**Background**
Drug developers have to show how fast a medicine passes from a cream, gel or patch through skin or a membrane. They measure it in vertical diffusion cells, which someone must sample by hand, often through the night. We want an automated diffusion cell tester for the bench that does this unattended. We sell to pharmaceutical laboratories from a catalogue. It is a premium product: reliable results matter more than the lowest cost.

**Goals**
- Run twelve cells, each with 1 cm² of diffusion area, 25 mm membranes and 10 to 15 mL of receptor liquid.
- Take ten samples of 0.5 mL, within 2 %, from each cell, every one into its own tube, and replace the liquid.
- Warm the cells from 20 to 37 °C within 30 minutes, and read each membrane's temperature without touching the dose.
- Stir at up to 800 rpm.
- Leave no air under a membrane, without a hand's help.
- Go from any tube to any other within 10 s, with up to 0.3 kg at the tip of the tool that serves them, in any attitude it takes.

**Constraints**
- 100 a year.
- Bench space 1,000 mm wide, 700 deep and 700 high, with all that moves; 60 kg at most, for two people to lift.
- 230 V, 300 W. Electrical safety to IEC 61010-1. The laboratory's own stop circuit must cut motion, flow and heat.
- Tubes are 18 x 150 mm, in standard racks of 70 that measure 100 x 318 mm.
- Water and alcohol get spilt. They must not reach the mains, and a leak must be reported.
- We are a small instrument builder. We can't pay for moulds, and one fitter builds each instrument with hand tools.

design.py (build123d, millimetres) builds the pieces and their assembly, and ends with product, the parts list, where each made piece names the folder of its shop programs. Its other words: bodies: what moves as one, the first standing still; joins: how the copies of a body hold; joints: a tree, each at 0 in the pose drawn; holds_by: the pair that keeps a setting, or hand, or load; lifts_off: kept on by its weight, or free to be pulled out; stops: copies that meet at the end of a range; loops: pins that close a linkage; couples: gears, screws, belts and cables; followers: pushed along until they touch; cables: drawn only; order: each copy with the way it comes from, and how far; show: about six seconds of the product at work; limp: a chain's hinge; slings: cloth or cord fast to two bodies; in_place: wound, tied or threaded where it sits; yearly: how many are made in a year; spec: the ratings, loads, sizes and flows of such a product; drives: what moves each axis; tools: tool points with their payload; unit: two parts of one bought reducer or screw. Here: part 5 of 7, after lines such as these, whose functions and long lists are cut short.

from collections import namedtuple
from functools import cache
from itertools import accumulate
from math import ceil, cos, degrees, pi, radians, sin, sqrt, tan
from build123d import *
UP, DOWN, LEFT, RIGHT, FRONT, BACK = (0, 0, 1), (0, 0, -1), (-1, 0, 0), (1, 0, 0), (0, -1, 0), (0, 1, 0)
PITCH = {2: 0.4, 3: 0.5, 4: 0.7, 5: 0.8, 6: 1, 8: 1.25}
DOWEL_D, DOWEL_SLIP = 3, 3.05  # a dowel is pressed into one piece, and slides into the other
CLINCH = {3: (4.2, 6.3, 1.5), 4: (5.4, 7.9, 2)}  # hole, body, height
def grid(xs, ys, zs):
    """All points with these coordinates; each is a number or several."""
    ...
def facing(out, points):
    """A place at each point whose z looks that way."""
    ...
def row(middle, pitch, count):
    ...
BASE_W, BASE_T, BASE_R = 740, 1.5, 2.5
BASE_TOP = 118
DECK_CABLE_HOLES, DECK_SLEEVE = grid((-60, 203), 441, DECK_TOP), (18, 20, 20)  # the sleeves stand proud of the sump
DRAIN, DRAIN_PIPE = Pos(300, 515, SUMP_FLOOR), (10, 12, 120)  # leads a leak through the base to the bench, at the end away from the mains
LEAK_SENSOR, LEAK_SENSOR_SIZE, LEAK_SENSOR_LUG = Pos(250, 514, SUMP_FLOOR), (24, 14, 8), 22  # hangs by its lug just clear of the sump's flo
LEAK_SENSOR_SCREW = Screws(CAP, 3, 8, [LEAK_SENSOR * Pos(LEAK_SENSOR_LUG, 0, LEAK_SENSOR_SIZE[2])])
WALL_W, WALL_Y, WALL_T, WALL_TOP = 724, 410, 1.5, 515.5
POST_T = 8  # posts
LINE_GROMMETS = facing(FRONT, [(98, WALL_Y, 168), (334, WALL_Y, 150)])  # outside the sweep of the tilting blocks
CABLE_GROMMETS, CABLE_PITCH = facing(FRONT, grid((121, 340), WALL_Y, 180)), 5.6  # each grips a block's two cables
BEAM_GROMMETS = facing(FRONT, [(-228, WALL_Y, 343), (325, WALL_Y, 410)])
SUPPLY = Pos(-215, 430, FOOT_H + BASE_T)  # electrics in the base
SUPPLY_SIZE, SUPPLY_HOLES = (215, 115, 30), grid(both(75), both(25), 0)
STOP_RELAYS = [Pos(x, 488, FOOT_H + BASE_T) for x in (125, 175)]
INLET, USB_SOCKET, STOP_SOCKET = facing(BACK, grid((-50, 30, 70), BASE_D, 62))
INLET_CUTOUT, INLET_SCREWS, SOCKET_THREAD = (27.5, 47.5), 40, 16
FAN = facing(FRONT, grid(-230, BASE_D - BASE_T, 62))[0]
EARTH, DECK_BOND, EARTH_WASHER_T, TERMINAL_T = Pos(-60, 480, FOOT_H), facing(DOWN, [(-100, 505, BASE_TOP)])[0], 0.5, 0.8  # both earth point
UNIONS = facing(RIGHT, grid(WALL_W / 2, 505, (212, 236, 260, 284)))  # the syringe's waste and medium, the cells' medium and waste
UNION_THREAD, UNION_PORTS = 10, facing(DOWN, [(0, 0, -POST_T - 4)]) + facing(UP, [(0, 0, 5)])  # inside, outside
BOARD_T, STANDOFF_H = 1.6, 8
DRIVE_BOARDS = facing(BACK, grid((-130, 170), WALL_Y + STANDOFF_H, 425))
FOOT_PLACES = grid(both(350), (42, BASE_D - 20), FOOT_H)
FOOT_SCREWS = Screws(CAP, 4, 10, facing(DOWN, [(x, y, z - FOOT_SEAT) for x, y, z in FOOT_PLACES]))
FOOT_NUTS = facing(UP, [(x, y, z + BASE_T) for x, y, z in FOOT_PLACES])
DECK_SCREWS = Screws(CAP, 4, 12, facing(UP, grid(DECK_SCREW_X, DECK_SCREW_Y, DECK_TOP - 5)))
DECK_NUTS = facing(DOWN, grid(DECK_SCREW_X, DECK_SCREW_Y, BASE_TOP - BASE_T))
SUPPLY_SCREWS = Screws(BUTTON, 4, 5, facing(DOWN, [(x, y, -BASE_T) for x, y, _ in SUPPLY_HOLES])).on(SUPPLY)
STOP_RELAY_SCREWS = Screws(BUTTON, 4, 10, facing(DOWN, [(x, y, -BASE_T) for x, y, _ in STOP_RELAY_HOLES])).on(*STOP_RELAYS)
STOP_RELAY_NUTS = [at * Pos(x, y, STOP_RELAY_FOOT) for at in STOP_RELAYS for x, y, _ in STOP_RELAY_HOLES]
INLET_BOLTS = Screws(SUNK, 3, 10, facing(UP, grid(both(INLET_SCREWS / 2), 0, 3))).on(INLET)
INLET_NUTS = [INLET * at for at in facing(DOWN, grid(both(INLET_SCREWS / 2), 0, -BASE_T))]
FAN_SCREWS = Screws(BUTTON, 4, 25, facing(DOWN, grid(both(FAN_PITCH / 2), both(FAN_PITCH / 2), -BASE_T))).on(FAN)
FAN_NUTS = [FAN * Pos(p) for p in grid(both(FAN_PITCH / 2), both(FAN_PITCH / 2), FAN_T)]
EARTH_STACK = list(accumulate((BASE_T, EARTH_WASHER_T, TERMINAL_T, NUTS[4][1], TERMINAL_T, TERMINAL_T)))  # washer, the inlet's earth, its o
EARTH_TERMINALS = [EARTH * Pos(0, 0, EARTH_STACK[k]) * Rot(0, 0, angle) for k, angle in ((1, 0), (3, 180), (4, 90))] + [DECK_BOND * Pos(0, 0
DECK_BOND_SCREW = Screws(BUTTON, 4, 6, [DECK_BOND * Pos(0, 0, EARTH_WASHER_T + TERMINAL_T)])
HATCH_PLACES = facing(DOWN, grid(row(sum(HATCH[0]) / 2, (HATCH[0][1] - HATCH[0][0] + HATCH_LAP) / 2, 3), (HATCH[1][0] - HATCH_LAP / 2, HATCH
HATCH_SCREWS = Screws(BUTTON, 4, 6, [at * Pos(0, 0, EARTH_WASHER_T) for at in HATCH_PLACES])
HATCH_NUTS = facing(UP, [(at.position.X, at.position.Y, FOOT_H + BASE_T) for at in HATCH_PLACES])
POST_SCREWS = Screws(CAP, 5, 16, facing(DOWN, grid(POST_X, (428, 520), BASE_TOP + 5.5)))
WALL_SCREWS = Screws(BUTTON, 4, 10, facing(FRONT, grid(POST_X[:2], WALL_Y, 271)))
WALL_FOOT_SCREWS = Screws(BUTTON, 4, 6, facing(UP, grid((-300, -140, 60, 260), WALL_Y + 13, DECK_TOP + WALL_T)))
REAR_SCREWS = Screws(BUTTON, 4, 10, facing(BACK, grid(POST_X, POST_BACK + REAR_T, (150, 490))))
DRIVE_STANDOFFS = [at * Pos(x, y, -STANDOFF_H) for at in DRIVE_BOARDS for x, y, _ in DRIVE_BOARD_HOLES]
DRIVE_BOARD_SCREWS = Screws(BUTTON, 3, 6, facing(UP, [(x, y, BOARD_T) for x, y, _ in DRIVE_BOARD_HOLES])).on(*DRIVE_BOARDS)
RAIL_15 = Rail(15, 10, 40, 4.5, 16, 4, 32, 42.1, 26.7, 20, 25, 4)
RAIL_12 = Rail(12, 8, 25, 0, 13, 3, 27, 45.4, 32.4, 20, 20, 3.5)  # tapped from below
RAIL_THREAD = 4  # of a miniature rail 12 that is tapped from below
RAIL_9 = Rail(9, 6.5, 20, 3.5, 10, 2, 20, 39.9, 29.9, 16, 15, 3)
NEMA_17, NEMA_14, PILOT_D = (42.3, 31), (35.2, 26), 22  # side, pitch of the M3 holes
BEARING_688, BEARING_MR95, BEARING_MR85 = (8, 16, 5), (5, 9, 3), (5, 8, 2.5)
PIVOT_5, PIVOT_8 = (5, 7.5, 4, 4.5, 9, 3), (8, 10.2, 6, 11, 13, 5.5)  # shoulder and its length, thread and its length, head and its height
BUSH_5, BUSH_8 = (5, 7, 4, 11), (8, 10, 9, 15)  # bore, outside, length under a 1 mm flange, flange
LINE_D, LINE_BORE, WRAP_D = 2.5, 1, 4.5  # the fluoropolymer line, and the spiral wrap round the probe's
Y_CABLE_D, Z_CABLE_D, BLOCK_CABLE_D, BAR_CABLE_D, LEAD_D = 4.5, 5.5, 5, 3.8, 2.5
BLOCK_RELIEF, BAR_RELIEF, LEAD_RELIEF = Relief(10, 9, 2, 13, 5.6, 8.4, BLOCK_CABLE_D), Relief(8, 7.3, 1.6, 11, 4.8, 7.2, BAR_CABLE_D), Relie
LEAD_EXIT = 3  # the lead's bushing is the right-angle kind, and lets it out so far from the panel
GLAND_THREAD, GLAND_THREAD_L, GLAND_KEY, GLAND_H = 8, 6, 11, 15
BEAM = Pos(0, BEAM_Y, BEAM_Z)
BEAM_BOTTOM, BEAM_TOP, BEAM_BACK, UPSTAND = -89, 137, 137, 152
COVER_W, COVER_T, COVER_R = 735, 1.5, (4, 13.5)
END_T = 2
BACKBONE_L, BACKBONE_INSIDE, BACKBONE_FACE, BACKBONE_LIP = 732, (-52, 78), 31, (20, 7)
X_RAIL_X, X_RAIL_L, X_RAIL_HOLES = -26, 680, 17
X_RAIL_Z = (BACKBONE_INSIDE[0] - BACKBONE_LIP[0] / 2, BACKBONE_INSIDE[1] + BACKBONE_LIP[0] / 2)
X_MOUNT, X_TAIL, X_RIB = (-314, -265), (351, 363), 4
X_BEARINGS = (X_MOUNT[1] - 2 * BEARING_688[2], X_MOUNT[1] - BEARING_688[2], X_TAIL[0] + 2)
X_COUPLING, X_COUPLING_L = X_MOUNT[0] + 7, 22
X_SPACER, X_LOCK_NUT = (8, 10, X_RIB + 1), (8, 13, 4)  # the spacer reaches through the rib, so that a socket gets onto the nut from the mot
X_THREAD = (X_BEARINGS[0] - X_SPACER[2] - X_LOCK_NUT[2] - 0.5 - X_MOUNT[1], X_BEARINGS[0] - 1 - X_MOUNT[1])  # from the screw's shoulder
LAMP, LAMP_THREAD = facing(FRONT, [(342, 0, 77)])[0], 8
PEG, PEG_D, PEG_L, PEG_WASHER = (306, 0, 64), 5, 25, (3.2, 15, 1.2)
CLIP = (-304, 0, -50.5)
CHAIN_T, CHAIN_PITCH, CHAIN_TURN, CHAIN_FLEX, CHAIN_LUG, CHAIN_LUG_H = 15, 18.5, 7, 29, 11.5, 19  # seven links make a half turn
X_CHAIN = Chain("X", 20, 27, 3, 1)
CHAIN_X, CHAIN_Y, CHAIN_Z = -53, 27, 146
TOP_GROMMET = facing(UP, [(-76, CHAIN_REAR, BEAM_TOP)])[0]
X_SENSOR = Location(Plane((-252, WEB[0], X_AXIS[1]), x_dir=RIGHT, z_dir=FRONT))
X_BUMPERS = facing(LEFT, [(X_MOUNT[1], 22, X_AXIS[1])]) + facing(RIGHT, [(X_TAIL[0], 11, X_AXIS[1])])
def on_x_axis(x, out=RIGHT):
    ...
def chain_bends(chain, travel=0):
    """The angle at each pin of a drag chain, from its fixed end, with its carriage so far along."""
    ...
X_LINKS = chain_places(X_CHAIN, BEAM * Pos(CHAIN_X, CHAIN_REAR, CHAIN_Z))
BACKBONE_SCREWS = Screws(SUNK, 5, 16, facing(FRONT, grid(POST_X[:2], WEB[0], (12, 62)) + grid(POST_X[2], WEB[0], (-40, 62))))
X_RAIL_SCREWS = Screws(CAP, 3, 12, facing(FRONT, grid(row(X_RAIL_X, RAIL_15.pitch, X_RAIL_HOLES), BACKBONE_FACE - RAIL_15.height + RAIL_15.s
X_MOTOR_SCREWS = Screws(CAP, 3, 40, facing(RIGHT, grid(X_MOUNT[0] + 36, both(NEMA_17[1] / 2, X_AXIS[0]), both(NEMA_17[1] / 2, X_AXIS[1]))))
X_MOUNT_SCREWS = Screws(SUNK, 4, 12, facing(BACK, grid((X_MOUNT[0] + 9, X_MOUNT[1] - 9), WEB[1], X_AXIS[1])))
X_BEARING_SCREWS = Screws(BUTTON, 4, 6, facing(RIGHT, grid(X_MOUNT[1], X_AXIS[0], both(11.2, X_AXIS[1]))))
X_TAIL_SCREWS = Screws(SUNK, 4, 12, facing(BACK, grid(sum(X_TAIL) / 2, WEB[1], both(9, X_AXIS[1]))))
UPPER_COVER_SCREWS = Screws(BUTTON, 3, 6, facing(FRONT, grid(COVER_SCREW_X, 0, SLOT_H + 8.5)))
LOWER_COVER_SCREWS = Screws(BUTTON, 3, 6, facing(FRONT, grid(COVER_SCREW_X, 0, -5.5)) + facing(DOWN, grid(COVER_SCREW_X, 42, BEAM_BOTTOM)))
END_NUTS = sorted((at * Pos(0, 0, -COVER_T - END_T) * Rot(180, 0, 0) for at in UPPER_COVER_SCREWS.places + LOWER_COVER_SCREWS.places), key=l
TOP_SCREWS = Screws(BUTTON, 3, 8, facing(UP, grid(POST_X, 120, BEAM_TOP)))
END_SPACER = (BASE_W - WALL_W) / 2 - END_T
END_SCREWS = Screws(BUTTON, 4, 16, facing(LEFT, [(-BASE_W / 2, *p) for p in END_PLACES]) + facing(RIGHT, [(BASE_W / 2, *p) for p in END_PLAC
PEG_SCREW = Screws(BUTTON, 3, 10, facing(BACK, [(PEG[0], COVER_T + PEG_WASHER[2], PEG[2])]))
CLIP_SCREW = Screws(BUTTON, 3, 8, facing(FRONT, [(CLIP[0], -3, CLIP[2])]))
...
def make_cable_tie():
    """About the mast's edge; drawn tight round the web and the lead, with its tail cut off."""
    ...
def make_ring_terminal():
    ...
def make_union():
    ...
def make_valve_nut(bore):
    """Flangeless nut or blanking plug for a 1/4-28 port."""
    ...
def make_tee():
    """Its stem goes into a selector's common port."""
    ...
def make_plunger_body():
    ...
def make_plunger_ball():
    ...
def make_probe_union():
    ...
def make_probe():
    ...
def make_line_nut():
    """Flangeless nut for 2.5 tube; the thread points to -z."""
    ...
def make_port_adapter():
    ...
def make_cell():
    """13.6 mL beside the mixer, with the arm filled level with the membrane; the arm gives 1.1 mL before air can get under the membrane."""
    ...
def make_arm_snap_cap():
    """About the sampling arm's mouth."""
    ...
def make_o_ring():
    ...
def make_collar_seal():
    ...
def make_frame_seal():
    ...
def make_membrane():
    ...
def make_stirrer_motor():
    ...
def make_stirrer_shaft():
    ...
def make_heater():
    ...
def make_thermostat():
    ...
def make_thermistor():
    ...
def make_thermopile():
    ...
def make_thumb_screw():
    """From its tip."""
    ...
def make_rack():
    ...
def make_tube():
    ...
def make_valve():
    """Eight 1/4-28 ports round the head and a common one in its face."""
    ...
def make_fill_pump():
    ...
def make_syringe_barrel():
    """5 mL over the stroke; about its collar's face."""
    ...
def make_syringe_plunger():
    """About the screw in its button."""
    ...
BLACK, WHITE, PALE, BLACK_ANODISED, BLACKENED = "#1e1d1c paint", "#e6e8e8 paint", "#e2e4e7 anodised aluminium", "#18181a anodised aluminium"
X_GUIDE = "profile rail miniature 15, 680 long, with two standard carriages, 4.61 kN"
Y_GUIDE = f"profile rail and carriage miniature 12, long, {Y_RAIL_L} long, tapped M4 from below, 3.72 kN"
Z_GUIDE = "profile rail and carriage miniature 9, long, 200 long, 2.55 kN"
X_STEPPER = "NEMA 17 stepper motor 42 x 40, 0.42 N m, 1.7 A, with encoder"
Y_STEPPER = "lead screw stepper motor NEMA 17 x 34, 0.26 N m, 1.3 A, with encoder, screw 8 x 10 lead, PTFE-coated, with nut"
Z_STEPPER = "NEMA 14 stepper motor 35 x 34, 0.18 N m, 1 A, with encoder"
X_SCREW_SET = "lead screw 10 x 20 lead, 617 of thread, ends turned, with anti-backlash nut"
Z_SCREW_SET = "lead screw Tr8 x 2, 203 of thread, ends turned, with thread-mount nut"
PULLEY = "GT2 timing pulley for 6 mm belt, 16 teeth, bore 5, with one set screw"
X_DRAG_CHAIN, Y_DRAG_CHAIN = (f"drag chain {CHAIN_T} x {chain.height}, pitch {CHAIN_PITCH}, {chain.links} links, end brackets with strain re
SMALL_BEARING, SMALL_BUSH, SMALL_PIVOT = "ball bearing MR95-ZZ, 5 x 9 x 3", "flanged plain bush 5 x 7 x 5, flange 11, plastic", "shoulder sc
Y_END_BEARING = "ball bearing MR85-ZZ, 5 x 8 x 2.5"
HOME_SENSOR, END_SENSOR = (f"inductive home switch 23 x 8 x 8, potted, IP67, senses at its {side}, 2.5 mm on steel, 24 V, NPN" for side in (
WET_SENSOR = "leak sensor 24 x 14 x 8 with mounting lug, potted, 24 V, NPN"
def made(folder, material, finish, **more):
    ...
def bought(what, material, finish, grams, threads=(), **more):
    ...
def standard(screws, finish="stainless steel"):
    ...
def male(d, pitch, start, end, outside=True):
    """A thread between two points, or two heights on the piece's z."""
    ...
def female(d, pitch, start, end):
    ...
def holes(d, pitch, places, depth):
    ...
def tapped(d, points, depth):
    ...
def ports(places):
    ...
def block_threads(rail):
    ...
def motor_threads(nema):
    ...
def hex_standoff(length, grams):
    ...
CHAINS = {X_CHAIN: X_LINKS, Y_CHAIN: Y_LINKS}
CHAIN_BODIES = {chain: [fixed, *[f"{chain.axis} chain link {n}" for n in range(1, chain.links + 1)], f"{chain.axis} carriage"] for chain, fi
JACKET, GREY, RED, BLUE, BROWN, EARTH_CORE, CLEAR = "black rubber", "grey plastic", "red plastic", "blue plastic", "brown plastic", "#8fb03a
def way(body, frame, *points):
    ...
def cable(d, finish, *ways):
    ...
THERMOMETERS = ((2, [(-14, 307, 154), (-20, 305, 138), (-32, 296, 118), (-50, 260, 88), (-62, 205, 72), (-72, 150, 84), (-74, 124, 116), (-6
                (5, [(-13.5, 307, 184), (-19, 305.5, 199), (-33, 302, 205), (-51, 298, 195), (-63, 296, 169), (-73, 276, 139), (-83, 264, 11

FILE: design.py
def thermometer(b):
    """A lead from the bar to a 1 mm thermistor wire, which runs down one cell's arm beside the probe's way, and ends in the stirred bore."""
    (cell, loop), body, entry = THERMOMETERS[b], f"block {b + 1}", BLOCKS[b] * LEAD_ENTRIES[b]
    mouth = CELLS[6 * b + cell] * SIDE_ARM * Pos(0, 0, SIDE_ARM_L)
    joint, knee = way(body, mouth, (0, -9, PLUG_H)), way(body, entry, (0, 0, LEAD_EXIT))
    wire = cable(1, JACKET, joint, way(body, mouth, (0, -6, PLUG_H + 2.5), (0, -3, PLUG_H), *grid(0, -2.2, (PLUG_H - 5, 6, -6)), (0, -2.8, -30), (0, -2.8, 4 - SIDE_ARM_L)))
    inside = cable(LEAD_D, JACKET, way(body, BLOCKS[b] * SENSOR_BOARD_AT, (THERMOMETER_PLUG[0], THERMOMETER_PLUG[1] + 3, 4)), knee)
    return wire, inside, cable(LEAD_D, JACKET, knee, way(body, entry, (7, 0, LEAD_EXIT)), way(body, BLOCKS[b], *loop), joint)


REFILL_DEPTH, SAMPLE_STROKE = 28, 6  # the probe's tip stays above the liquid in the arm; 0.5 mL
PEG_REACH = 24  # from the pivot to the peg while the lever works on it
PIVOT_AT = HEAD.position


def at_peg(angle, side):
    """The lever at that angle, lying on the peg (1) or pressed up under it (-1)."""
    peg, gap = BEAM * Pos(PEG), side * (LEVER_H + PEG_D + 1) / 2
    return {"X": peg.position.X - PEG_REACH - PIVOT_AT.X, "Y": Y_RANGE[1], "swivel": angle,
            "Z": peg.position.Z + (gap - PEG_REACH * sin(radians(angle))) / cos(radians(angle)) - PIVOT_AT.Z}


def in_arm(cell, depth):
    """The tipped probe so deep in a cell's guide plug."""
    return dict(zip("XYZ", (cell * SIDE_ARM * Pos(0, 0, SIDE_ARM_L + PLUG_H + PROBE_L - depth)).position - PIVOT_AT))


def in_tube(tube, depth):
    return dict(zip("XYZ", (tube * Pos(0, 0, TUBE_L + PROBE_L - depth)).position - PIVOT_AT))


def played(*moves):
    """Cuts each (seconds, goal) into steps of one link, so that the drag chains roll along; all the while the cells are stirred."""
    pose, clock, steps = {}, 0, []
    for seconds, goal in moves:
        start = {joint: pose.get(joint, 0) for joint in goal}
        count = max(1, *[ceil(abs(goal.get(chain.axis, 0) - start.get(chain.axis, 0)) / 2 / CHAIN_PITCH) for chain in CHAINS])
        for k in range(1, count + 1):
            clock += seconds / count
            pose |= {joint: start[joint] + (goal[joint] - start[joint]) * k / count for joint in goal}
            pose |= {f"{part} {n}": 360 * clock for part in ("stirrer", "mixer") for n in range(1, len(CELLS) + 1)}
            pose |= {CHAIN_BODIES[chain][n]: now - drawn for chain in CHAINS for n, (now, drawn) in enumerate(zip(chain_bends(chain, pose[chain.axis]), chain_bends(chain)), 1) if 2 < n < chain.links - 1}
            steps.append({"move": {joint: round(value, 2) for joint, value in pose.items()}, "seconds": round(seconds / count, 3), "steady": True})
    return steps


if __name__ == "__main__":
    assembly = Compound(children=[
        # Base and rear cabinet
        Location() * make_base_pan(),  # Base pan-1
        *[at * make_clinch_nut(4) for at in FOOT_NUTS],  # Foot clinch nut
        *[at * make_clinch_nut(4) for at in DECK_NUTS],  # Deck clinch nut
        *[Pos(p) * make_foot() for p in FOOT_PLACES],  # Foot
        *fitted(FOOT_SCREWS),  # Foot screw
        Location() * make_hatch(),  # Hatch-1
        *[at * make_clinch_nut(4) for at in HATCH_NUTS],  # Hatch clinch nut
        *fitted(HATCH_SCREWS),  # Hatch screw
        SUPPLY * make_supply(),  # Power supply-1
        *fitted(SUPPLY_SCREWS),  # Supply screw
        *[at * make_stop_relay() for at in STOP_RELAYS],  # Stop relay
        *fitted(STOP_RELAY_SCREWS),  # Stop relay screw
        *[at * make_nut(4) for at in STOP_RELAY_NUTS],  # Stop relay nut
        INLET * make_inlet(),  # Mains inlet-1
        *fitted(INLET_BOLTS),  # Inlet screw
        *[at * make_nut(3) for at in INLET_NUTS],  # Inlet nut
        FAN * make_fan(),  # Fan-1
        *fitted(FAN_SCREWS),  # Fan screw
        *[at * make_nut(4) for at in FAN_NUTS],  # Fan nut
        EARTH * make_stud(),  # Earth stud-1
        *[at * make_toothed_washer() for at in [EARTH * Pos(0, 0, EARTH_STACK[0]), DECK_BOND] + HATCH_PLACES],  # Earth washer
        *[at * make_ring_terminal() for at in EARTH_TERMINALS],  # Earth ring terminal
        *[EARTH * Pos(0, 0, EARTH_STACK[k]) * make_nut(4) for k in (2, 5)],  # Earth nut
        *fitted(DECK_BOND_SCREW),  # Deck earth screw
        USB_SOCKET * make_panel_socket(8.5, 8),  # USB socket-1
        STOP_SOCKET * make_panel_socket(9, 9),  # Stop input socket-1
        *[at * Pos(0, 0, -BASE_T - 3) * make_nut(SOCKET_THREAD, 19, 3) for at in (USB_SOCKET, STOP_SOCKET)],  # Socket nut
        Location() * make_deck(),  # Deck-1
        *fitted(DECK_SCREWS),  # Deck screw
        *[Pos(x, y, BASE_TOP - 2) * make_sleeve(*DECK_SLEEVE) for x, y, _ in DECK_CABLE_HOLES],  # Deck sleeve
        DRAIN * Pos(0, 0, -DRAIN_PIPE[2]) * make_sleeve(*DRAIN_PIPE),  # Drain pipe-1
        LEAK_SENSOR * make_leak_sensor(),  # Leak sensor-1
        *fitted(LEAK_SENSOR_SCREW),  # Leak sensor screw
        *[at * make_leak_sensor() for at in RACK_SENSORS],  # Rack leak sensor
        *fitted(RACK_SENSOR_SCREWS),  # Rack sensor screw
        *[at * make_gland() for at in RACK_GLANDS],  # Rack gland
        Location() * make_left_post(),  # Left post-1
        Location() * make_right_post(),  # Right post-1
        Location() * make_centre_post(),  # Centre post-1
        *fitted(POST_SCREWS),  # Post screw
        *[at * make_union() for at in UNIONS],  # Bulkhead union
        Location() * make_wall(),  # Wall-1
        *fitted(WALL_SCREWS),  # Wall screw
        *fitted(WALL_FOOT_SCREWS),  # Wall foot screw
        *[at * make_grommet(WALL_T) for at in LINE_GROMMETS + BEAM_GROMMETS + [BEAM * TOP_GROMMET]],  # Wall grommet
        *[at * make_cable_entry() for at in CABLE_GROMMETS],  # Cable entry grommet
        *[at * make_sleeve(3, CLINCH[3][0], STANDOFF_H) for at in DRIVE_STANDOFFS],  # Drive board standoff
        *[at * make_drive_board() for at in DRIVE_BOARDS],  # Drive board
        *fitted(DRIVE_BOARD_SCREWS),  # Drive board screw
        Location() * make_rear_cover(),  # Rear cover-1
        *fitted(REAR_SCREWS),  # Rear cover screw
        # Beam and X drive
        BEAM * make_backbone(),  # Backbone-1
        *fitted(BACKBONE_SCREWS, BEAM),  # Backbone screw
        *[BEAM * at * make_rail(RAIL_15, X_RAIL_L, X_RAIL_HOLES) for at in facing(FRONT, grid(X_RAIL_X, BACKBONE_FACE, X_RAIL_Z))],  # X rail
        *[ARM * at * make_rail_block(RAIL_15) for at in X_BLOCKS],  # X rail block
        *fitted(X_RAIL_SCREWS, BEAM),  # X rail screw
        BEAM * make_x_motor_mount(),  # X motor mount-1
        BEAM * make_x_tail_block(),  # X tail block-1
        *fitted(X_MOUNT_SCREWS, BEAM),  # X mount screw
        *fitted(X_TAIL_SCREWS, BEAM),  # X tail screw
        BEAM * on_x_axis(X_MOUNT[0]) * Rot(0, 0, 180) * make_stepper(NEMA_17, 40, 5, 12),  # X motor-1
        BEAM * on_x_axis(X_MOUNT[0]) * make_motor_shaft(5, 18, 0.5),  # X motor shaft-1
        *fitted(X_MOTOR_SCREWS, BEAM),  # X motor screw
        BEAM * on_x_axis(X_COUPLING) * make_coupling(),  # X coupling-1
        BEAM * on_x_axis(X_MOUNT[1]) * make_x_screw(),  # X lead screw-1
        ARM * on_x_axis(X_BRACKET[1]) * make_x_nut(),  # X nut-1
        BEAM * on_x_axis(X_BEARINGS[0] - X_SPACER[2]) * make_sleeve(X_SPACER[0] + 0.1, *X_SPACER[1:]),  # X spacer-1
        BEAM * on_x_axis(X_BEARINGS[0] - X_SPACER[2], LEFT) * make_nut(*X_LOCK_NUT),  # X lock nut-1
        *[BEAM * on_x_axis(x) * make_outer_ring(BEARING_688) for x in X_BEARINGS],  # X bearing outer ring
        *[BEAM * on_x_axis(x) * make_inner_ring(BEARING_688) for x in X_BEARINGS],  # X bearing inner ring
        *fitted(X_BEARING_SCREWS, BEAM),  # X bearing screw
        *[BEAM * at * make_bumper() for at in X_BUMPERS],  # X bumper
        BEAM * X_SENSOR * make_home_sensor(),  # X home sensor-1
        *fitted(sensor_screw(X_SENSOR), BEAM),  # X sensor screw
        BEAM * make_left_end_cover(),  # Left end cover-1
        BEAM * make_right_end_cover(),  # Right end cover-1
        *[BEAM * at * make_clinch_nut(3) for at in END_NUTS],  # End cover clinch nut
        *[at * Pos(0, 0, -END_T - END_SPACER) * make_sleeve(4.2, 8, END_SPACER) for at in END_SCREWS.on(BEAM).places],  # End spacer
        *fitted(END_SCREWS, BEAM),  # End cover screw
        BEAM * make_upper_cover(),  # Upper cover-1
        BEAM * make_lower_cover(),  # Lower cover-1
        *fitted(UPPER_COVER_SCREWS, BEAM),  # Upper cover screw
        *fitted(TOP_SCREWS, BEAM),  # Top screw
        *fitted(LOWER_COVER_SCREWS, BEAM),  # Lower cover screw
        *[BEAM * at * make_clinch_nut(3) for at in CHAIN_NUT + CLIP_NUT],  # Cover clinch nut
        BEAM * LAMP * make_lamp(),  # Status lamp-1
        BEAM * LAMP * Pos(0, 0, -COVER_T - 2) * make_nut(LAMP_THREAD, 10, 2),  # Lamp nut-1
        BEAM * facing(FRONT, [PEG])[0] * make_peg(),  # Peg-1
        BEAM * facing(BACK, [(PEG[0], COVER_T, PEG[2])])[0] * make_sleeve(*PEG_WASHER),  # Peg washer-1
        *fitted(PEG_SCREW, BEAM),  # Peg screw
        BEAM * facing(FRONT, [CLIP])[0] * make_line_clip(),  # Line clip-1
        *fitted(CLIP_SCREW, BEAM),  # Clip screw
        X_LINKS[0] * make_chain_end(X_CHAIN.height, CHAIN_LUG, (BEAM_TOP - CHAIN_Z, CHAIN_LUG_H)),  # Chain fixed end-1
        *[at * make_chain_link(X_CHAIN.height) for at in X_LINKS[1:-1]],  # Chain link
        X_LINKS[-1] * make_chain_end(X_CHAIN.height, -CHAIN_LUG, (SHELF_TOP - CHAIN_Z, CHAIN_LUG_H)),  # Chain moving end-1
        *fitted(CHAIN_FIXED_SCREW, BEAM),  # Chain fixed end screw
        # X carriage and Y arm
        ARM * make_carriage_plate(),  # Carriage plate-1
        *fitted(X_BLOCK_SCREWS, ARM),  # X block screw
        ARM * make_x_nut_bracket(),  # X nut bracket-1
        *fitted(X_BRACKET_SCREWS, ARM),  # X bracket screw
        *fitted(X_NUT_SCREWS, ARM),  # X nut screw
        ARM * make_y_arm(),  # Y arm-1
        *fitted(ARM_SCREWS, ARM),  # Arm screw
        *[ARM * at * Pos(0, 0, -ARM_DOWEL_L / 2) * make_pin(DOWEL_D, ARM_DOWEL_L) for at in ARM_DOWELS],  # Arm dowel
        ARM * facing(FRONT, [(0, ARM_FRONT, ARM_H / 2)])[0] * make_arm_cap(),  # Arm cap-1
        *[ARM * at * make_pin(3, 10) for at in ARM_CAP_PINS],  # Arm cap pin
        ARM * Pos(0, Y_RAIL_Y, CHANNEL_FLOOR) * Rot(0, 0, 90) * make_rail(RAIL_12, Y_RAIL_L, Y_RAIL_HOLES),  # Y rail-1
        TOWER * Pos(0, Y_BLOCK_Y, CHANNEL_FLOOR) * Rot(0, 0, 90) * make_rail_block(RAIL_12),  # Y rail block-1
        *fitted(Y_RAIL_SCREWS, ARM),  # Y rail screw
        ARM * Y_MOTOR * make_stepper(NEMA_17, 34, 8, 8),  # Y motor-1
        ARM * Y_MOTOR * make_y_screw(),  # Y lead screw-1
        TOWER * facing(FRONT, [(0, 0, Y_AXIS_Z)])[0] * make_y_nut(),  # Y nut-1
        *fitted(Y_MOTOR_SCREWS, ARM),  # Y motor screw
        ARM * Y_BEARING * make_outer_ring(BEARING_MR85),  # Y bearing outer ring-1
        ARM * Y_BEARING * make_inner_ring(BEARING_MR85),  # Y bearing inner ring-1
        *[ARM * at * make_bumper() for at in Y_BUMPERS],  # Y bumper
        ARM * Y_SENSOR * make_home_sensor(),  # Y home sensor-1
        *fitted(sensor_screw(Y_SENSOR), ARM),  # Y sensor screw
        ARM * make_mast(),  # Mast-1
        *fitted(MAST_SCREWS, ARM),  # Mast screw
        ARM * make_chain_shelf(),  # Chain shelf-1

        *[ARM * at * make_clinch_nut(3) for at in SHELF_NUTS],  # Shelf clinch nut
        *[ARM * at * make_cable_tie() for at in MAST_TIES],  # Mast cable tie
        *fitted(SHELF_SCREWS, ARM),  # Shelf screw
        *fitted(CHAIN_MOVING_SCREW, ARM),  # Chain moving end screw
        ARM * make_cable_duct(),  # Cable duct-1
        *fitted(DUCT_FOOT_SCREW, ARM),  # Duct foot screw
        *fitted(DUCT_TOP_SCREW, ARM),  # Duct top screw
        *[ARM * at * make_hex_standoff(TRAY_STANDOFF_L) for at in TRAY_STANDOFFS],  # Tray standoff
        ARM * make_chain_tray(),  # Chain tray-1
        *fitted(TRAY_SCREWS, ARM),  # Tray screw
        ARM * TRAY_NUT[0] * make_clinch_nut(3),  # Tray clinch nut-1
        Y_LINKS[0] * make_chain_end(Y_CHAIN.height, CHAIN_LUG, (TRAY_TOP - Y_CHAIN_Z, Y_CHAIN_LUG_H)),  # Y chain fixed end-1
        *[at * make_chain_link(Y_CHAIN.height) for at in Y_LINKS[1:-1]],  # Y chain link
        Y_LINKS[-1] * make_chain_end(Y_CHAIN.height, CHAIN_LUG, (HANGER_Z[0] - HANGER_LUG_H - Y_CHAIN_Z, HANGER_Z[0] - Y_CHAIN_Z)),  # Y chain moving end-1
        *fitted(Y_CHAIN_FIXED_SCREW, ARM),  # Y chain fixed end screw
        # Z unit
        TOWER * make_saddle(),  # Saddle-1
        *fitted(Y_BLOCK_SCREWS, TOWER),  # Y block screw
        *fitted(Y_NUT_SCREWS, TOWER),  # Y nut screw
        *fitted(GREASE_SCREW, TOWER),  # Grease port screw
        TOWER * make_column(),  # Column-1
        *fitted(COLUMN_SCREWS, TOWER),  # Column screw
        TOWER * make_y_flag(),  # Y flag-1
        *fitted(FLAG_SCREWS, TOWER),  # Y flag screw
        TOWER * make_column_foot(),  # Column foot-1
        *fitted(COLUMN_FOOT_SCREWS, TOWER),  # Column foot screw
        TOWER * Z_RAIL * make_rail(RAIL_9, Z_RAIL_L, Z_RAIL_HOLES),  # Z rail-1
        TOWER * Z_BLOCK * make_rail_block(RAIL_9),  # Z rail block-1
        *fitted(Z_RAIL_SCREWS, TOWER),  # Z rail screw
        TOWER * make_z_slide(),  # Z slide-1
        *fitted(Z_BLOCK_SCREWS, TOWER),  # Z block screw
        TOWER * PULLEYS[1] * Pos(0, 0, COLUMN_Z[0] - PULLEY_Z) * make_z_screw(),  # Z lead screw-1
        TOWER * Pos(*Z_AXIS, Z_NUT_TOP) * make_threaded_nut(),  # Z nut-1
        *[TOWER * at * make_outer_ring(BEARING_MR95) for at in Z_BEARINGS],  # Z bearing outer ring
        *[TOWER * at * make_inner_ring(BEARING_MR95) for at in Z_BEARINGS],  # Z bearing inner ring
        *[TOWER * at * make_bumper() for at in Z_BUMPERS],  # Z bumper
        TOWER * make_tower_cap(),  # Tower cap-1
        *fitted(TOWER_CAP_SCREWS, TOWER),  # Tower cap screw
        TOWER * Pos(*Z_MOTOR, COLUMN_Z[1]) * make_stepper(NEMA_14, 34, 5, 10),  # Z motor-1
        TOWER * PULLEYS[0] * Pos(0, 0, COLUMN_Z[1] - PULLEY_Z) * make_motor_shaft(5, 20, 0.5),  # Z motor shaft-1
        *fitted(Z_MOTOR_SCREWS, TOWER),  # Z motor screw
        *[TOWER * at * make_pulley() for at in PULLEYS],  # Z pulley
        *[TOWER * at * make_set_screw(3, 4) for at in PULLEY_SCREWS],  # Z pulley set screw
        TOWER * Pos(*Z_MOTOR, PULLEY_Z + 1.5) * Rot(0, 0, BELT_ANGLE) * Pos(BELT_CENTRES / 2, 0, 0) * make_belt(),  # Z belt-1
        TOWER * make_tower_lid(),  # Tower lid-1
        *fitted(LID_SCREWS, TOWER),  # Lid screw
        TOWER * make_junction_box(),  # Junction box-1
        *fitted(JUNCTION_SCREWS, TOWER),  # Junction box screw
        TOWER * Pos(*JUNCTION_INLET, JUNCTION_TOP) * make_cable_sleeve(),  # Z cable sleeve-1
        TOWER * make_motor_cover(),  # Motor cover-1
        *fitted(MOTOR_COVER_SCREW, TOWER),  # Motor cover screw
        TOWER * Z_SENSOR * make_home_sensor(),  # Z home sensor-1
        *fitted(sensor_screw(Z_SENSOR), TOWER),  # Z sensor screw
        TOWER * Z_LEAD_HOLE * make_bush(SENSOR_BUSH),  # Z lead bush-1
        TOWER * CABLE_CLIP * make_cable_clip(),  # Cable clip-1
        TOWER * make_chain_hanger(),  # Chain hanger-1
        *fitted(HANGER_SCREWS, TOWER),  # Hanger screw
        TOWER * HANGER_NUT[0] * make_clinch_nut(3),  # Hanger clinch nut-1
        *fitted(Y_CHAIN_MOVING_SCREW, TOWER),  # Y chain moving end screw
        # Swivel head
        HEAD * make_head_plate(),  # Head plate-1
        *fitted(HEAD_PLATE_SCREWS, HEAD),  # Head plate screw
        *[HEAD * at * Pos(0, 0, -HEAD_DOWEL_L) * make_pin(DOWEL_D, HEAD_DOWEL_L) for at in HEAD_DOWELS],  # Head dowel
        HEAD * facing(BACK, [(0, HEAD_PLATE_Y[1], 0)])[0] * make_bush(BUSH_5),  # Swivel bush-1
        HEAD * on_disc(180, HEAD_PLATE_Y[0] - 2.5, BACK)[0] * make_pin(STOP_PIN_D, 8),  # Swivel stop pin-1
        HEAD * on_disc(0, DETENT_Y, FRONT)[0] * make_plunger_body(),  # Ball plunger body-1
        HEAD * on_disc(0, DETENT_Y, FRONT)[0] * make_plunger_ball(),  # Ball plunger ball-1
        HEAD * make_swivel_disc(),  # Swivel disc-1
        HEAD * make_detent_plate(),  # Detent plate-1
        HEAD * facing(BACK, [(0, DISC_Y[1], 0)])[0] * make_shoulder_screw(PIVOT_5),  # Swivel shoulder screw-1
        HEAD * make_probe_clamp(),  # Probe clamp-1
        *fitted(CLAMP_SCREWS, HEAD),  # Clamp screw
        HEAD * make_probe_union(),  # Probe union-1
        HEAD * make_probe(),  # Probe-1
        HEAD * Pos(0, 0, UNION_Z[1]) * make_line_nut(),  # Probe line nut-1
        # Tilt modules
        *[at * make_tilt_frame() for at in BLOCKS],  # Tilt frame
        *fitted(FRAME_SCREWS, *BLOCKS),  # Tilt frame screw
        *[at * make_frame_seal() for at in BLOCKS],  # Tilt frame seal
        *[at * make_link_boot() for at in BLOCKS],  # Link boot
        *[on * WELL_DRAIN * Pos(0, 0, -WELL_PIPE[2]) * make_sleeve(*WELL_PIPE) for on in BLOCKS],  # Well drain pipe
        *[on * WELL_SENSOR * make_leak_sensor() for on in BLOCKS],  # Well leak sensor
        *fitted(WELL_SENSOR_SCREW, *BLOCKS),  # Well sensor screw
        *[on * at * make_gland() for on in BLOCKS for at in WELL_GLANDS],  # Well gland
        *[on * Pos(0, y, 0) * make_hinge_base() for on in BLOCKS for y in HINGE_Y],  # Hinge base
        *fitted(HINGE_SCREWS, *BLOCKS),  # Hinge screw
        *[on * at * make_shoulder_screw(PIVOT_8) for on in BLOCKS for at in HINGE_PIVOTS],  # Hinge shoulder screw
        *[on * Pos(0, y, 0) * make_hinge_lug() for on in BLOCKS for y in LUG_Y],  # Hinge lug
        *[on * at * Pos(0, 0, 1.1) * Rot(180, 0, 0) * make_bush(BUSH_8) for on in BLOCKS for at in HINGE_PIVOTS],  # Hinge bush
        *[at * make_link_lug() for at in BLOCKS],  # Link lug
        *[at * make_cradle() for at in BLOCKS],  # Cradle
        *[on * Pos(*LEVEL_STOP, -CRADLE_T) * make_set_screw(5, 16) for on in BLOCKS],  # Level stop screw
        *[on * Pos(*LEVEL_STOP, FRAME_TOP) * make_nut(5) for on in BLOCKS],  # Level stop nut
        *[on * TILT_SENSOR * make_home_sensor() for on in BLOCKS],  # Tilt home sensor
        *fitted(sensor_screw(TILT_SENSOR), *BLOCKS),  # Tilt sensor screw
        *[at * make_tilt_bracket() for at in BLOCKS],  # Tilt bracket
        *fitted(BRACKET_SCREWS, *BLOCKS),  # Tilt bracket screw
        *[on * GEAR_MOTOR * make_gear_motor() for on in BLOCKS],  # Tilt gear motor
        *[on * GEAR_MOTOR * Rot(0, 0, CRANK_ANGLE) * make_motor_shaft(8, 17, 1) for on in BLOCKS],  # Tilt output shaft
        *fitted(GEAR_MOTOR_SCREWS, *BLOCKS),  # Gear motor screw
        *[on * CRANK * make_crank() for on in BLOCKS],  # Crank
        *[on * CRANK * facing(LEFT, [(-11, 0, 5)])[0] * make_set_screw(4, 8) for on in BLOCKS],  # Crank set screw
        *[on * LINK * make_link() for on in BLOCKS],  # Link
        *[on * LINK * Pos(0, y, 0) * Rot(180, 0, 0) * make_bush(BUSH_5) for on in BLOCKS for y in (0, -LINK_L)],  # Link bush
        *[on * LINK * Pos(0, 0, -1.2) * make_shoulder_screw(PIVOT_5) for on in BLOCKS],  # Lug shoulder screw
        *[on * LINK * Pos(0, -LINK_L, -1.2) * make_shoulder_screw(PIVOT_5) for on in BLOCKS],  # Crank shoulder screw
        # Cell blocks
        *[at * make_block_housing() for at in BLOCKS],  # Block housing
        *fitted(LUG_SCREWS, *BLOCKS),  # Lug screw
        *[on * BLOCK_ENTRY * make_relief(BLOCK_RELIEF) for on in BLOCKS],  # Block cable bushing
        *[on * at * make_hex_standoff(BLOCK_STANDOFF_L) for on in BLOCKS for at in BLOCK_STANDOFFS],  # Block board standoff
        *fitted(BLOCK_STANDOFF_SCREWS, *BLOCKS),  # Block standoff screw
        *[on * BLOCK_BOARD_AT * make_block_board() for on in BLOCKS],  # Block board
        *fitted(BLOCK_BOARD_SCREWS, *BLOCKS),  # Block board screw
        *[at * make_collar() for at in BLOCKS],  # Collar
        *fitted(COLLAR_SCREWS, *BLOCKS),  # Collar screw
        *[at * make_collar_seal() for at in BLOCKS],  # Collar seal
        *[at * make_heat_block() for at in BLOCKS],  # Heat block
        *fitted(HEAT_SCREWS, *BLOCKS),  # Heat block screw
        *[on * Pos(0, 0, HOUSING_H) * make_heater() for on in BLOCKS],  # Foil heater
        *[on * facing(DOWN, [(0, THERMOSTAT_Y, HOUSING_H)])[0] * make_thermostat() for on in BLOCKS],  # Thermal cut-out
        *fitted(THERMOSTAT_SCREWS, *BLOCKS),  # Cut-out screw
        *[on * facing(DOWN, [(0, THERMISTOR_Y, HOUSING_H)])[0] * make_thermistor() for on in BLOCKS],  # Block thermistor
        *[at * make_stirrer_plate() for at in BLOCKS],  # Stirrer plate
        *[on * Pos(0, THERMISTOR_Y, COLLAR_Z[0]) * make_bush(THERMISTOR_BUSH) for on in BLOCKS],  # Thermistor lead bush
        *fitted(STIRRER_PLATE_SCREWS, *BLOCKS),  # Stirrer plate screw
        *[at * Pos(0, 0, STIRRER_Z - CELL_Z) * make_stirrer_motor() for at in CELLS],  # Stirrer motor
        *[at * Pos(0, 0, STIRRER_Z - CELL_Z) * make_stirrer_shaft() for at in CELLS],  # Stirrer shaft
        *fitted(STIRRER_SCREWS, *BLOCKS),  # Stirrer motor screw
        *[at * Pos(0, 0, CUP_Z[0] - CELL_Z) * make_magnet_cup() for at in CELLS],  # Magnet cup
        *[at * Pos(0, 0, CUP_Z[0] - CELL_Z) * CUP_SCREW * Pos(0, 0, CUP_SCREW_L) * make_set_screw(3, CUP_SCREW_L) for at in CELLS],  # Cup set screw
        *[at * Pos(0, 0, CUP_Z[1] - RING_MAGNET[2] - CELL_Z) * make_sleeve(RING_MAGNET[1], RING_MAGNET[0], RING_MAGNET[2]) for at in CELLS],  # Drive magnet
        *[on * Pos(0, y, HEAT_TOP) * make_bar_post() for on in BLOCKS for y in BAR_POST_Y],  # Bar post
        *fitted(BAR_POST_SCREWS, *BLOCKS),  # Bar post screw
        *[on * THUMB_SCREW * make_thumb_screw() for on in BLOCKS],  # Thumb screw
        *[at * make_sensor_rail() for at in BLOCKS],  # Sensor rail
        *[on * SENSOR_BOARD_AT * Pos(x, y, -6) * make_sleeve(3.2, 5, 6) for on in BLOCKS for x, y, _ in SENSOR_BOARD_HOLES],  # Sensor board spacer
        *[on * SENSOR_BOARD_AT * make_sensor_board() for on in BLOCKS],  # Sensor board
        *fitted(SENSOR_BOARD_SCREWS, *BLOCKS),  # Sensor board screw
        *[at * Pos(0, 0, SENSOR_BOARD_AT.position.Z - CELL_Z) * make_thermopile() for at in CELLS],  # Thermopile
        *[at * make_bar_cover() for at in BLOCKS],  # Bar cover
        *[on * at * make_blind_standoff() for on in BLOCKS for at in BAR_STANDOFFS],  # Bar standoff
        *fitted(BAR_COVER_SCREWS, *BLOCKS),  # Bar cover screw
        *[on * BAR_ENTRY * make_relief(BAR_RELIEF) for on in BLOCKS],  # Bar cable bushing
        *[on * at * make_relief(LEAD_RELIEF, LEAD_EXIT) for on, at in zip(BLOCKS, LEAD_ENTRIES)],  # Thermometer bushing
        # Cells
        *[at * make_cell() for at in CELLS],  # Cell
        *[at * Pos(0, 0, CELL_FLOOR) * make_mixer() for at in CELLS],  # Mixer
        *[at * facing(RIGHT, [(-STIR_BAR[1] / 2, 0, CELL_FLOOR + STIR_BAR_Z)])[0] * make_pin(*STIR_BAR) for at in CELLS],  # Mixer magnet
        *[at * Pos(0, 0, CELL_H) * make_cell_top() for at in CELLS],  # Cell top
        *[at * Pos(0, 0, CELL_H + O_RING_Z) * make_o_ring() for at in CELLS],  # Cell O-ring
        *[at * Pos(0, 0, CELL_H + MEMBRANE_Z) * make_membrane() for at in CELLS],  # Membrane
        *[at * Pos(0, 0, CELL_H + MEMBRANE_Z + MEMBRANE_T) * make_dosage_chamber() for at in CELLS],  # Dosage chamber
        *[at * Pos(0, 0, CELL_H + MEMBRANE_Z + MEMBRANE_T) * KEY * make_pin(DOWEL_D, KEY_L) for at in CELLS],  # Chamber key
        *[at * Pos(0, 0, CELL_H) * make_clamp_ring() for at in CELLS],  # Clamp ring
        *[at * SIDE_ARM * Pos(0, 0, SIDE_ARM_L) * make_arm_snap_cap() for at in CELLS],  # Arm snap cap
        *[at * SIDE_ARM * Pos(0, 0, SIDE_ARM_L) * make_guide_plug() for at in CELLS],  # Guide plug
        *[at * PORT * Pos(0, 0, PORT_L) * make_port_adapter() for at in CELLS],  # Port adapter
        *[at * PORT * Pos(0, 0, PORT_L + 8) * make_line_nut() for at in CELLS],  # Port line nut
        *[at * PORT * Pos(0, 0, PORT_L + 23) * make_sleeve(LINE_D, LINE_D + 0.8, 11) for at in CELLS],  # Line marker
        # Syringe pump and valves
        PUMP * make_pump_frame(),  # Pump frame-1
        PUMP * make_pump_head(),  # Pump head-1
        *fitted(PUMP_HEAD_SCREWS, PUMP),  # Pump head screw
        PUMP * PUMP_FOOT * make_pump_foot(),  # Pump foot-1
        *fitted(PUMP_FRAME_SCREWS, PUMP),  # Pump frame screw
        *fitted(PUMP_FOOT_SCREWS, PUMP),  # Pump foot screw
        PUMP * PUMP_RAIL * make_rail(RAIL_9, 100, 5),  # Pump rail-1
        PUMP * PUMP_RAIL * make_rail_block(RAIL_9),  # Pump rail block-1
        *fitted(PUMP_RAIL_SCREWS, PUMP),  # Pump rail screw
        PUMP * make_plunger_carriage(),  # Plunger carriage-1
        *fitted(PUMP_BLOCK_SCREWS, PUMP),  # Pump block screw
        PUMP * PUMP_MOTOR * make_stepper(NEMA_17, 40, 8, 10),  # Syringe motor-1
        PUMP * PUMP_MOTOR * make_pump_screw(),  # Syringe lead screw-1
        PUMP * Pos(PUMP_SCREW_X, PUMP_AXIS_Y, PUMP_Z + PUMP_CARRIAGE[1]) * make_threaded_nut(),  # Syringe nut-1
        *fitted(PUMP_MOTOR_SCREWS, PUMP),  # Syringe motor screw
        *[at * make_valve() for at in [PUMP * PUMP_VALVE, *SELECTORS]],  # Rotary valve
        *[at * make_valve_nut(LINE_D + 0.1) for at in SYRINGE_PORTS + PANEL_NUTS + BULKHEAD_PORTS],  # Valve line nut
        *[at * make_valve_nut(0) for at in PARK_PORTS],  # Valve plug
        *[at * make_tee() for at in TEES],  # Valve tee
        *fitted(PUMP_VALVE_SCREWS, PUMP),  # Syringe valve screw
        PUMP * Pos(SYRINGE_X, PUMP_AXIS_Y, SYRINGE_SEAT) * make_sleeve(*SYRINGE_SEAL),  # Syringe seal-1
        PUMP * Pos(SYRINGE_X, PUMP_AXIS_Y, SYRINGE_SEAT - SYRINGE_STUB) * make_syringe_barrel(),  # Syringe barrel-1
        PUMP * Pos(SYRINGE_X, PUMP_AXIS_Y, PUMP_Z) * make_syringe_plunger(),  # Syringe plunger-1
        PUMP * PLUNGER_PIVOT * make_shoulder_screw(PIVOT_5),  # Plunger screw-1
        PUMP * facing(DOWN, [(50, 20, 0)])[0] * make_bumper(),  # Pump bumper-1
        PUMP * PUMP_SENSOR * make_home_sensor(),  # Syringe home sensor-1
        *fitted(sensor_screw(PUMP_SENSOR), PUMP),  # Syringe sensor screw
        Location() * make_valve_panel(),  # Valve panel-1
        *fitted(PANEL_FOOT_SCREWS),  # Panel foot screw
        *[at * make_fill_pump() for at in FILL_PUMPS],  # Fill and drain pump

        *fitted(PANEL_SCREWS),  # Panel screw
        # Racks
        *[at * make_rack() for at in RACKS],  # Tube rack
        *[at * make_tube() for at in TUBES],  # Test tube
    ])

product = {
    "name": "Automated diffusion cell tester",
    "yearly": 100,
    "pieces": {
        # Base and rear cabinet
        "Base pan": made("base_pan", "steel DC01", BLACK),
        "Foot clinch nut": {"bought": "CLINCH M4"},
        "Deck clinch nut": {"bought": "CLINCH M4"},
        "Foot": bought("rubber foot 25 x 8 with steel washer, for M4", "rubber", "black rubber", 5),
        "Foot screw": standard(FOOT_SCREWS),
        "Hatch": made("hatch", "steel DC01", BLACK),
        "Hatch clinch nut": {"bought": "CLINCH M4"},
        "Hatch screw": standard(HATCH_SCREWS),
        "Power supply": bought("enclosed power supply 24 V 350 W, 14.6 A, 215 x 115 x 30", "aluminium", "aluminium", 760, tapped(4, SUPPLY_HOLES, 5)),
        "Supply screw": standard(SUPPLY_SCREWS),
        "Stop relay": bought("force-guided safety relay, coil 24 V 1 W, four make contacts 10 A 30 V DC, in a screw socket", "PBT-GF30", "dark grey plastic", 100),
        "Stop relay screw": standard(STOP_RELAY_SCREWS),
        "Stop relay nut": {"bought": "ISO4032 M4"},
        "Mains inlet": bought("IEC C14 inlet with switch and fuse T4A, 250 V, screw flange", "PA6", "black plastic", 32),
        "Inlet screw": standard(INLET_BOLTS),
        "Inlet nut": {"bought": "ISO4032 M3"},
        "Fan": bought("fan 60 x 15, 24 V 2 W", "PBT-GF30", "black plastic", 42),
        "Fan screw": standard(FAN_SCREWS),
        "Fan nut": {"bought": "ISO4032 M4"},
        "Earth stud": {"bought": "STUD M4x12"},
        "Earth washer": bought("toothed lock washer M4, DIN 6797 A", "spring steel", "zinc steel", 0.1),
        "Earth ring terminal": bought("ring terminal M4, 1.5 mm2", "copper", "tin", 1),
        "Earth nut": {"bought": "ISO4032 M4"},
        "Deck earth screw": standard(DECK_BOND_SCREW),
        "USB socket": bought("USB-B panel socket, M16, with RS-485 converter", "PA6", "black plastic", 14, male(SOCKET_THREAD, 1, 0, -22)),
        "Stop input socket": bought("panel socket M16, 4 poles, 10 A, with bridging plug, for an outside stop button", "PA6", "black plastic", 16, male(SOCKET_THREAD, 1, 0, -22)),
        "Socket nut": bought("panel nut M16 x 1", "brass", "nickel", 3, female(SOCKET_THREAD, 1, 0, 3)),
        "Deck": made("deck", "aluminium 6061-T6", PALE, threads=holes(GLAND_THREAD, PITCH[GLAND_THREAD], RACK_GLANDS, GLAND_THREAD_L)),
        "Deck screw": standard(DECK_SCREWS, BLACKENED),
        "Deck sleeve": bought("PVC conduit 20 x 1, 20 long", "PVC", "grey plastic", 1.7),
        "Drain pipe": bought("PVC pipe 12 x 1, 120 long", "PVC", "grey plastic", 5.8),
        "Leak sensor": bought(WET_SENSOR, "PP", "dark grey plastic", 4),
        "Leak sensor screw": standard(LEAK_SENSOR_SCREW),
        "Rack leak sensor": bought(WET_SENSOR, "PP", "dark grey plastic", 4),
        "Rack sensor screw": standard(RACK_SENSOR_SCREWS),
        "Rack gland": bought("brass cable gland M8 x 1.25 with O-ring, cable 2 to 3.5 mm, IP68", "brass", "nickel", 7, male(GLAND_THREAD, PITCH[GLAND_THREAD], 0, -GLAND_THREAD_L)),
        "Left post": made("left_post", "aluminium 6061-T6", BLACK_ANODISED),
        "Right post": made("right_post", "aluminium 6061-T6", BLACK_ANODISED, threads=holes(UNION_THREAD, 1, UNIONS, POST_T)),
        "Centre post": made("centre_post", "aluminium 6061-T6", BLACK_ANODISED),
        "Post screw": standard(POST_SCREWS),
        "Bulkhead union": bought("bulkhead union PEEK, M10 x 1, two 1/4-28 ports", "PEEK", "#b9a58a plastic", 1.8, male(UNION_THREAD, 1, 0, -POST_T - 4) + ports(UNION_PORTS)),
        "Wall": made("wall", "steel DC01", BLACK),
        "Wall screw": standard(WALL_SCREWS),
        "Wall foot screw": standard(WALL_FOOT_SCREWS),
        "Wall grommet": bought("split rubber grommet for a 20 mm hole, 20 x 16, 1.5 mm panel", "rubber", "black rubber", 1.3, flexible=True),
        "Cable entry grommet": bought("split cable entry grommet for a 20 mm hole, grips two cables of 5 and 3.8, 1.5 mm panel", "rubber", "black rubber", 2.3, flexible=True),
        "Drive board standoff": {"bought": "STANDOFF M3x8"},
        "Drive board": made("drive_board", "FR4", "green"),
        "Drive board screw": standard(DRIVE_BOARD_SCREWS),
        "Rear cover": made("rear_cover", "steel DC01", BLACK),
        "Rear cover screw": standard(REAR_SCREWS),
        # Beam and X drive
        "Backbone": made("backbone", "aluminium 6063-T6", BLACK_ANODISED),
        "Backbone screw": standard(BACKBONE_SCREWS, BLACKENED),
        "X rail": bought(X_GUIDE, "bearing steel", "ground steel", 720),
        "X rail block": bought(X_GUIDE, "bearing steel", "ground steel", 59, block_threads(RAIL_15)),
        "X rail screw": standard(X_RAIL_SCREWS),
        "X motor mount": made("x_motor_mount", "aluminium 6061-T6", BLACK_ANODISED),
        "X tail block": made("x_tail_block", "aluminium 6061-T6", BLACK_ANODISED),
        "X mount screw": standard(X_MOUNT_SCREWS),
        "X tail screw": standard(X_TAIL_SCREWS),
        "X motor": bought(X_STEPPER, "steel", "black paint", 334, motor_threads(NEMA_17)),
        "X motor shaft": bought(X_STEPPER, "steel", "steel", 6),
        "X motor screw": standard(X_MOTOR_SCREWS),
        "X coupling": bought("clamp coupling 19 x 22, bores 5 and 6, 1 N m", "aluminium", "aluminium", 14),
        "X lead screw": bought(X_SCREW_SET, "stainless steel 304", "black steel", 380, male(8, 0.75, *X_THREAD)),
        "X nut": bought(X_SCREW_SET, "acetal (POM)", "black plastic", 8),
        "X spacer": bought("steel spacer 8.1 x 10 x 5, faces ground", "steel", "steel", 1.1),
        "X lock nut": {"bought": "ISO4035 M8x0.75"},
        "X bearing outer ring": {"bought": "BEARING 688"},
        "X bearing inner ring": {"bought": "BEARING 688"},
        "X bearing screw": standard(X_BEARING_SCREWS),
        "X bumper": {"bought": "FOOT 6x3"},
        "X home sensor": bought(HOME_SENSOR, "PBT-GF30", "dark grey plastic", 5),
        "X sensor screw": standard(sensor_screw(X_SENSOR)),
        "Left end cover": made("left_end_cover", "aluminium 5052-H32", WHITE),
        "Right end cover": made("right_end_cover", "aluminium 5052-H32", WHITE),
        "End cover clinch nut": {"bought": "CLINCH M3"},
        "End spacer": bought("aluminium spacer, plain, M4 x 6", "aluminium", "aluminium", 0.6),
        "End cover screw": standard(END_SCREWS),
        "Upper cover": made("upper_cover", "aluminium 5052-H32", WHITE),
        "Lower cover": made("lower_cover", "aluminium 5052-H32", WHITE),
        "Upper cover screw": standard(UPPER_COVER_SCREWS),
        "Top screw": standard(TOP_SCREWS),
        "Lower cover screw": standard(LOWER_COVER_SCREWS),
        "Cover clinch nut": {"bought": "CLINCH M3"},
        "Status lamp": bought("LED panel lamp, green, 24 V, M8", "PC", "#20d040 plastic", 4, male(LAMP_THREAD, 0.75, 0, -16)),
        "Lamp nut": bought("panel nut M8 x 0.75", "brass", "nickel", 0.6, female(LAMP_THREAD, 0.75, 0, 2)),
        "Peg": made("peg", "aluminium 6061-T6", BLACK_ANODISED),
        "Peg washer": bought("penny washer 3.2 x 15 x 1.2", "steel", "zinc steel", 1.6),
        "Peg screw": standard(PEG_SCREW),
        "Line clip": made("line_clip", "acetal (POM)", "white plastic"),
        "Clip screw": standard(CLIP_SCREW),
        "Chain fixed end": bought(X_DRAG_CHAIN, "PA6", "black plastic", 4.5),
        "Chain link": bought(X_DRAG_CHAIN, "PA6", "black plastic", 2.3),
        "Chain moving end": bought(X_DRAG_CHAIN, "PA6", "black plastic", 4),
        "Chain fixed end screw": standard(CHAIN_FIXED_SCREW, BLACKENED),
        # X carriage and Y arm
        "Carriage plate": made("carriage_plate", "aluminium 6061-T6", BLACK_ANODISED),
        "X block screw": standard(X_BLOCK_SCREWS, BLACKENED),
        "X nut bracket": made("x_nut_bracket", "aluminium 6061-T6", BLACK_ANODISED),
        "X bracket screw": standard(X_BRACKET_SCREWS, BLACKENED),
        "X nut screw": standard(X_NUT_SCREWS),
        "Y arm": made("y_arm", "aluminium 6061-T6", PALE),
        "Arm screw": standard(ARM_SCREWS),
        "Arm dowel": {"bought": "ISO2338 3x12"},
        "Arm cap": made("arm_cap", "acetal (POM)", "black plastic"),
        "Arm cap pin": bought("grooved pin 3 x 10, ISO 8740", "steel", "steel", 0.55),
        "Y rail": bought(Y_GUIDE, "bearing steel", "black steel", 215, tapped(RAIL_THREAD, grid(row(0, RAIL_12.pitch, Y_RAIL_HOLES), 0, 0), RAIL_12.height - 1)),
        "Y rail block": bought(Y_GUIDE, "bearing steel", "ground steel", 54, block_threads(RAIL_12)),
        "Y rail screw": standard(Y_RAIL_SCREWS),
        "Y motor": bought(Y_STEPPER, "steel", "black paint", 240, motor_threads(NEMA_17)),
        "Y lead screw": bought(Y_STEPPER, "stainless steel 304", "black steel", 160),
        "Y nut": bought(Y_STEPPER, "acetal (POM)", "black plastic", 2),
        "Y motor screw": standard(Y_MOTOR_SCREWS, BLACKENED),
        "Y bearing outer ring": bought(Y_END_BEARING, "bearing steel", "ground steel", 0.3),
        "Y bearing inner ring": bought(Y_END_BEARING, "bearing steel", "ground steel", 0.15),
        "Y bumper": {"bought": "FOOT 6x3"},
        "Y home sensor": bought(HOME_SENSOR, "PBT-GF30", "dark grey plastic", 5),
        "Y sensor screw": standard(sensor_screw(Y_SENSOR)),
        "Mast": made("mast", "aluminium 6061-T6", BLACK_ANODISED),
        "Mast screw": standard(MAST_SCREWS),
        "Chain shelf": made("chain_shelf", "aluminium 5052-H32", PALE),
        "Shelf clinch nut": {"bought": "CLINCH M3"},
        "Mast cable tie": bought("cable tie 2.5 x 100, nylon, 80 N", "pa66", "black plastic", 0.3, flexible=True),
        "Shelf screw": standard(SHELF_SCREWS),
        "Chain moving end screw": standard(CHAIN_MOVING_SCREW, BLACKENED),
        "Cable duct": made("cable_duct", "aluminium 6061-T6", PALE),
        "Duct foot screw": standard(DUCT_FOOT_SCREW),
        "Duct top screw": standard(DUCT_TOP_SCREW),
        "Tray standoff": hex_standoff(TRAY_STANDOFF_L, 5.3),
        "Chain tray": made("chain_tray", "aluminium 5052-H32", BLACK_ANODISED),
        "Tray screw": standard(TRAY_SCREWS),
        "Tray clinch nut": {"bought": "CLINCH M3"},
        "Y chain fixed end": bought(Y_DRAG_CHAIN, "PA6", "black plastic", 2.8),
        "Y chain link": bought(Y_DRAG_CHAIN, "PA6", "black plastic", 2),
        "Y chain moving end": bought(Y_DRAG_CHAIN, "PA6", "black plastic", 3),
        "Y chain fixed end screw": standard(Y_CHAIN_FIXED_SCREW, BLACKENED),
        # Z unit
        "Saddle": made("saddle", "aluminium 6061-T6", PALE),
        "Y block screw": standard(Y_BLOCK_SCREWS),
        "Y nut screw": standard(Y_NUT_SCREWS, BLACKENED),
        "Grease port screw": standard(GREASE_SCREW),
        "Column": made("column", "aluminium 6061-T6", PALE),
        "Column screw": standard(COLUMN_SCREWS),
        "Y flag": made("y_flag", "steel DC01", "zinc steel"),
        "Y flag screw": standard(FLAG_SCREWS),
        "Column foot": made("column_foot", "aluminium 6061-T6", PALE),
        "Column foot screw": standard(COLUMN_FOOT_SCREWS),
        "Z rail": bought(Z_GUIDE, "bearing steel", "ground steel", 76),
        "Z rail block": bought(Z_GUIDE, "bearing steel", "ground steel", 26, block_threads(RAIL_9)),
        "Z rail screw": standard(Z_RAIL_SCREWS),
        "Z slide": made("z_slide", "aluminium 6061-T6", BLACK_ANODISED, threads=holes(NUT_THREAD, 1, facing(UP, [(*Z_AXIS, Z_NUT_TOP)]), 16)),
        "Z block screw": standard(Z_BLOCK_SCREWS, BLACKENED),
        "Z lead screw": bought(Z_SCREW_SET, "stainless steel 304", "rolled steel", 72),
        "Z nut": bought(Z_SCREW_SET, "brass", "brass", 9, male(NUT_THREAD, 1, 0, -15)),
        "Z bearing outer ring": bought(SMALL_BEARING, "bearing steel", "ground steel", 0.45),
        "Z bearing inner ring": bought(SMALL_BEARING, "bearing steel", "ground steel", 0.2),
        "Z bumper": {"bought": "FOOT 6x3"},
        "Tower cap": made("tower_cap", "aluminium 6061-T6", PALE),
        "Tower cap screw": standard(TOWER_CAP_SCREWS),
        "Z motor": bought(Z_STEPPER, "steel", "black paint", 189, motor_threads(NEMA_14)),
        "Z motor shaft": bought(Z_STEPPER, "steel", "steel", 6),
        "Z motor screw": standard(Z_MOTOR_SCREWS),
        "Z pulley": bought(PULLEY, "aluminium", "aluminium", 4, female(3, 0.5, (2.5, 0, PULLEY_SCREW_Z), (6.5, 0, PULLEY_SCREW_Z))),
        "Z pulley set screw": bought(PULLEY, "steel", "black steel", 0.2, male(3, 0.5, 0, -4)),
        "Z belt": bought("timing belt GT2, 6 wide, endless, 102 long, 51 teeth", "rubber", "black rubber", 0.8, flexible=True),
